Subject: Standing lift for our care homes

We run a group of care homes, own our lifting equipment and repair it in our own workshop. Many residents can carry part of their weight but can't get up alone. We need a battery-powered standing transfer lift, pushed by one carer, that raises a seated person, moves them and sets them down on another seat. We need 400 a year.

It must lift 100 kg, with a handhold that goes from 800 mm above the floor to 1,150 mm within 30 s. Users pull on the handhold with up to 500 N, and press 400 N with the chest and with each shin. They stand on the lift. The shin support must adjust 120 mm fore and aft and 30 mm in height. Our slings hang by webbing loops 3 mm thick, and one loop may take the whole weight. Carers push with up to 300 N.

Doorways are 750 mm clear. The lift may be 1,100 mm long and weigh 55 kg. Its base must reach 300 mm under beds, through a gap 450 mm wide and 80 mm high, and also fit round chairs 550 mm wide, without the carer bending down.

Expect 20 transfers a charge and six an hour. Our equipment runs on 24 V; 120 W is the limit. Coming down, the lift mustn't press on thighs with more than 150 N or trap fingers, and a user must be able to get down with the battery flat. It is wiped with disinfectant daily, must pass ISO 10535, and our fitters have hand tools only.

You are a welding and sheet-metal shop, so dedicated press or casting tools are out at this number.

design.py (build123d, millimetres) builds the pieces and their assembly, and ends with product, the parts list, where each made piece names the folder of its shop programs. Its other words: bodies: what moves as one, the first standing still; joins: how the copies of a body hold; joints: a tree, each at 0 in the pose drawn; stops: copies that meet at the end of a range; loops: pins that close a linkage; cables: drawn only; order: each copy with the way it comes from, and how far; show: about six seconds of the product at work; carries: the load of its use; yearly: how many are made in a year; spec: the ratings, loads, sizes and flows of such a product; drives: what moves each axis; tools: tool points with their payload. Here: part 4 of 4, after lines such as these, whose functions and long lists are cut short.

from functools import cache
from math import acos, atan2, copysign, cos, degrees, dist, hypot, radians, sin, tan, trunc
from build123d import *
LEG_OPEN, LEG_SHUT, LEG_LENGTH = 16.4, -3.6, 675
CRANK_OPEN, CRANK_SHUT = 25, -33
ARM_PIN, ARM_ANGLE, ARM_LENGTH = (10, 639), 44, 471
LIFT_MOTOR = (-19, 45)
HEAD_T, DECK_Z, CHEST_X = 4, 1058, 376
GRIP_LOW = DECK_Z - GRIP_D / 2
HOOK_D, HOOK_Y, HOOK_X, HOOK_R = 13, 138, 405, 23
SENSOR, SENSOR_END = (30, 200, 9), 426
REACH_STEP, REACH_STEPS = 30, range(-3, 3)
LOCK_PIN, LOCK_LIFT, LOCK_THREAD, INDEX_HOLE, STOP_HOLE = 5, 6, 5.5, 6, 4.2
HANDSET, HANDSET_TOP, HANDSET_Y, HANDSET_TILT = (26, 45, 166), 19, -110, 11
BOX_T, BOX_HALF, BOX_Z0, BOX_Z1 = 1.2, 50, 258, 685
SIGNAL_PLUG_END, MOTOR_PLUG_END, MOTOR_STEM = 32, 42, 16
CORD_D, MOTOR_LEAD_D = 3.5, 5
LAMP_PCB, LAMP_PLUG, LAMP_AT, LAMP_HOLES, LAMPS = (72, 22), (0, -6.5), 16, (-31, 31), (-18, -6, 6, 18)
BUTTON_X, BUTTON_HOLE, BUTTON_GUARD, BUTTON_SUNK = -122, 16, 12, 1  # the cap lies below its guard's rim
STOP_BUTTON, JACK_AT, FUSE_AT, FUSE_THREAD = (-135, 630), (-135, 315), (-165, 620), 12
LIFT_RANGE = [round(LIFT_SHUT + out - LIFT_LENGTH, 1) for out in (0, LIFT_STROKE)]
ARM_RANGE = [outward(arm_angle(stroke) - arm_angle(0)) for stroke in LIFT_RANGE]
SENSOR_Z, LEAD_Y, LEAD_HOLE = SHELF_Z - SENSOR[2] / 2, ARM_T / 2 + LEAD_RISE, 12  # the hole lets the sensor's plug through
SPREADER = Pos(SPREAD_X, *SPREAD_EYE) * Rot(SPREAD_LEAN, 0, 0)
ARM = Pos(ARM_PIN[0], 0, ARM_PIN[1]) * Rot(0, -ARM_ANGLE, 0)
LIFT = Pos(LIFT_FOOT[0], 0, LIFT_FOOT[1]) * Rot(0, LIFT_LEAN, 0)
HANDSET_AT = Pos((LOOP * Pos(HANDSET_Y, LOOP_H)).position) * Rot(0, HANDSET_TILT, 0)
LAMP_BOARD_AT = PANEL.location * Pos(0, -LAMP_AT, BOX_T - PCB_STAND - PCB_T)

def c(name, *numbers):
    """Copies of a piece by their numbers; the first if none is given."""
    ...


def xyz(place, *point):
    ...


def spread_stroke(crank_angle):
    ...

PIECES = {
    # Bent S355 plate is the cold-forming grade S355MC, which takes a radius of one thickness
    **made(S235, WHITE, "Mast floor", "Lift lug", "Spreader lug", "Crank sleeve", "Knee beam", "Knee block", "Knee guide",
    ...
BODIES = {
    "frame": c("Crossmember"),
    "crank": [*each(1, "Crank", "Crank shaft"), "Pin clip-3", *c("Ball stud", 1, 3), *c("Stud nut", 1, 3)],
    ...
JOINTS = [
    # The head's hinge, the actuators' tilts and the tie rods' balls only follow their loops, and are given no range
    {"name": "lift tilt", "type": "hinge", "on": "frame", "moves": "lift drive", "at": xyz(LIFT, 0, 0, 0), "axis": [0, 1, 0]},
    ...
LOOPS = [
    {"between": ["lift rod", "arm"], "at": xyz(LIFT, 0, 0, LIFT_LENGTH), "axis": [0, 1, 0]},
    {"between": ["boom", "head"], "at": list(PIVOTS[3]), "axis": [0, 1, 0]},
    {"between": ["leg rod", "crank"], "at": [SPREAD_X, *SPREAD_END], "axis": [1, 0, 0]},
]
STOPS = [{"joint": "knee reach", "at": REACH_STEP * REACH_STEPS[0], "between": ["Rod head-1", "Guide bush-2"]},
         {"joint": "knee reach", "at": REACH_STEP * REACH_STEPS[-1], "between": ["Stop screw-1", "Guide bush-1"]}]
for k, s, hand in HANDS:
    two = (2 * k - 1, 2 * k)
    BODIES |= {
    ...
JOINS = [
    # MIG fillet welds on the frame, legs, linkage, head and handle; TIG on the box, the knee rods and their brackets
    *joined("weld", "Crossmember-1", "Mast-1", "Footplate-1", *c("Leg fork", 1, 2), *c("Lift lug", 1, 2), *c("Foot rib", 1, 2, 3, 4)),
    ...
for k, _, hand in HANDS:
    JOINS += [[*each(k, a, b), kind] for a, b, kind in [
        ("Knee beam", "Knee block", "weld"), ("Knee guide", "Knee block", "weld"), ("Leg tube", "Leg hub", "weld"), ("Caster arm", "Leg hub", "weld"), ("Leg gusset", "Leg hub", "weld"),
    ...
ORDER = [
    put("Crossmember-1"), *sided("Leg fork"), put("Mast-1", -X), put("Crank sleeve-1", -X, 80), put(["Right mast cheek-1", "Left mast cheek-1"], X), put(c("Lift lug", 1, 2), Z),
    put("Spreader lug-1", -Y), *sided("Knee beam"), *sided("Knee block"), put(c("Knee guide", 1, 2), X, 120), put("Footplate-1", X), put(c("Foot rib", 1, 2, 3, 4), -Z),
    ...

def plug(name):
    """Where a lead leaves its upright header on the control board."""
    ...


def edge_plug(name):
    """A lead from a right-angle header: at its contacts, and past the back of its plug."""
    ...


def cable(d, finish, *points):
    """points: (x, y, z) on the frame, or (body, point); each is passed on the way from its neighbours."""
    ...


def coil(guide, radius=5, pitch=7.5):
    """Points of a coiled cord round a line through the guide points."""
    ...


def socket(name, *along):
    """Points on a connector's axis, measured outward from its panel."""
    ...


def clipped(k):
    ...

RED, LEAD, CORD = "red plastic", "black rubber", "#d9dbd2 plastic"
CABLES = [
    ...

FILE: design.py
    cable(6, LEAD, *edge_plug("lowering"), (-176, 19, 342), (-177, 16, 326), (-185, 1, 316), (-192, -15, 326), (-194, -18, 344), (-195, -10, 390), (-195, 0, 470), (-195, 0, 560),
          (-193, 0, 590), (-176, 0, 616), (-138, -2, 629), (BUTTON_X, 0, BOX_Z1 + BOX_T - 26)),
    cable(3, CORD, plug("lamps"), (-184, -4, 560), (-180, -12, 610), (-150, -14, 646), xyz(LAMP_BOARD_AT, *LAMP_PLUG, 0)),
    cable(3, LEAD, *edge_plug("charger"), (-168, -6, 330), (-144, 16, JACK_AT[1] + 2), (JACK_AT[0], BOX_HALF - 13, JACK_AT[1])),
    # From the board to the panel sockets
    cable(4, LEAD, *edge_plug("lift"), (-166, 10, 329), (-130, 26, 326), *socket("lift", -20, -12)),
    cable(4, LEAD, *edge_plug("legs"), (-166, -26, 329), (-130, -28, 326), *socket("legs", -20, -12)),
    cable(3, LEAD, plug("sensor"), (-183, 12, 556), (-180, 6, 598), (-156, 10, 611), (-126, 32, 604), *socket("sensor", -20, -10)),
    cable(3, CORD, plug("hand switch"), (-185, -20, 560), (-176, -28, 610), (-130, -38, 623), *socket("hand switch", -20, -10)),
    # From the plugs to the units
    cable(MOTOR_LEAD_D, CORD, *socket("lift", MOTOR_PLUG_END, MOTOR_PLUG_END + 8), (-98, 52, 214), (-50, 96, 226), (-14, 122, 216), ("lift drive", xyz(LIFT, LIFT_MOTOR[0], 125, LIFT_MOTOR[1] + 28))),
    cable(MOTOR_LEAD_D, LEAD, *socket("legs", MOTOR_PLUG_END, MOTOR_PLUG_END + 6), (-112, -62, 212), (-102, -104, 250), (-90, -84, 345),
          ("leg drive", xyz(SPREADER, -28, -14, -24)), ("leg drive", xyz(SPREADER, -14, -36, 2)), ("leg drive", xyz(SPREADER, -2, -56, -22))),
    # The sensor lead bows out to the left at each of the arm's pins, and has 20 or more to spare there at both ends of the lift
    cable(CORD_D, CORD, *socket("sensor", SIGNAL_PLUG_END), clipped(3), (-22, 46, 606), (4, 64, 614),
          *[("arm", xyz(ARM, *p)) for p in [(3, 58, -28), (18, 34, -33), (36, 14, -31), (62, LEAD_Y, -22)]], *[("arm", clipped(k)) for k in range(3)],
          *[("arm", xyz(ARM, *p)) for p in [(418, LEAD_Y, -2), (425, 22, -10), (433, 43, -17)]],
          *[("head", p) for p in [(348, 48, 934), (357, 32, 939), (362, 15, 943), (CHEST_X - 3, LEAD_Y, SENSOR_Z - 1), clipped(4), (SENSOR_END - SENSOR[0], LEAD_Y, SENSOR_Z)]]),
    cable(CORD_D, CORD, *socket("hand switch", SIGNAL_PLUG_END), (-48, -44, 620), (-52, -62, 590), (-76, -78, 540),
          *coil([(-90, -80, 508), (-104, -74, 466), (-134, -68, 442), (-168, -66, 476), (-182, -66, 550), (-187, -66, 632)]), (-191, -76, 690), (-196, -102, 775), xyz(HANDSET_AT, -14 - HANDSET[0] / 2, 0, HANDSET_TOP - HANDSET[2] - 40)),
]

PAYLOAD, HOOK_AT = 100, [HOOK_X - HOOK_D / 2, 0, GRIP_LOW + HOOK_R]
(LOW, HIGH), SHUT = LIFT_RANGE, spread_stroke(CRANK_SHUT)
product = {
    "name": "Powered sit-to-stand transfer lift",
    "yearly": 400,
    "pieces": PIECES,
    "bodies": BODIES,
    "joins": JOINS,
    "joints": JOINTS,
    "loops": LOOPS,
    "stops": STOPS,
    "drives": [
        {"joint": "lift", "by": ["Lift actuator-1", "Lift actuator rod-1"], "rated": 6000, "peak": 6000, "speed": 7, "brake": True},
        {"joint": "spread", "by": ["Leg actuator tube-1", "Leg actuator rod-1"], "rated": 1000, "peak": 1000, "speed": 15, "brake": True},
    ],
    "tools": [{"on": "Head plate-1", "at": HOOK_AT, "payload_kg": PAYLOAD}],
    "carries": [{"on": c("Sling hook", 1, 2), "newtons": 1000}, {"on": ["Foot mat-1"], "newtons": 1000}],
    "cables": CABLES,
    "order": ORDER,
    "show": [
        {"move": {"lift": LOW}, "seconds": 1.3},
        {"move": {"right lock": LOCK_LIFT, "left lock": LOCK_LIFT}, "seconds": 0.2},
        {"move": {"knee reach": -REACH_STEP}, "seconds": 0.4},
        {"move": {"right lock": 0, "left lock": 0}, "seconds": 0.2},
        {"move": {"lift": HIGH}, "seconds": 2},
        {"move": {"spread": SHUT}, "seconds": 0.9},
        {"move": {"spread": 0, "lift": 0}, "seconds": 1.1},
    ],
    "spec": {
        "grams": 43000, "volts": 24, "watts": 120,
        "loads": [{"on": "Knee plate-1", "newtons": 400, "way": [-1, 0, 0]}, {"on": "Grip-1", "newtons": 500, "way": [1, 0, 0]}],
        "work": [{"drive": "lift", "by": "motor", "out": "arm", "travel": ARM_RANGE[1] - ARM_RANGE[0], "newtons": 9.81 * PAYLOAD * ARM_LENGTH, "rated": 6000},
                 {"drive": "spread", "by": "motor", "out": "right leg", "travel": LEG_OPEN - LEG_SHUT, "newtons": 60 * LEG_LENGTH, "rated": 1000}],
    },
}
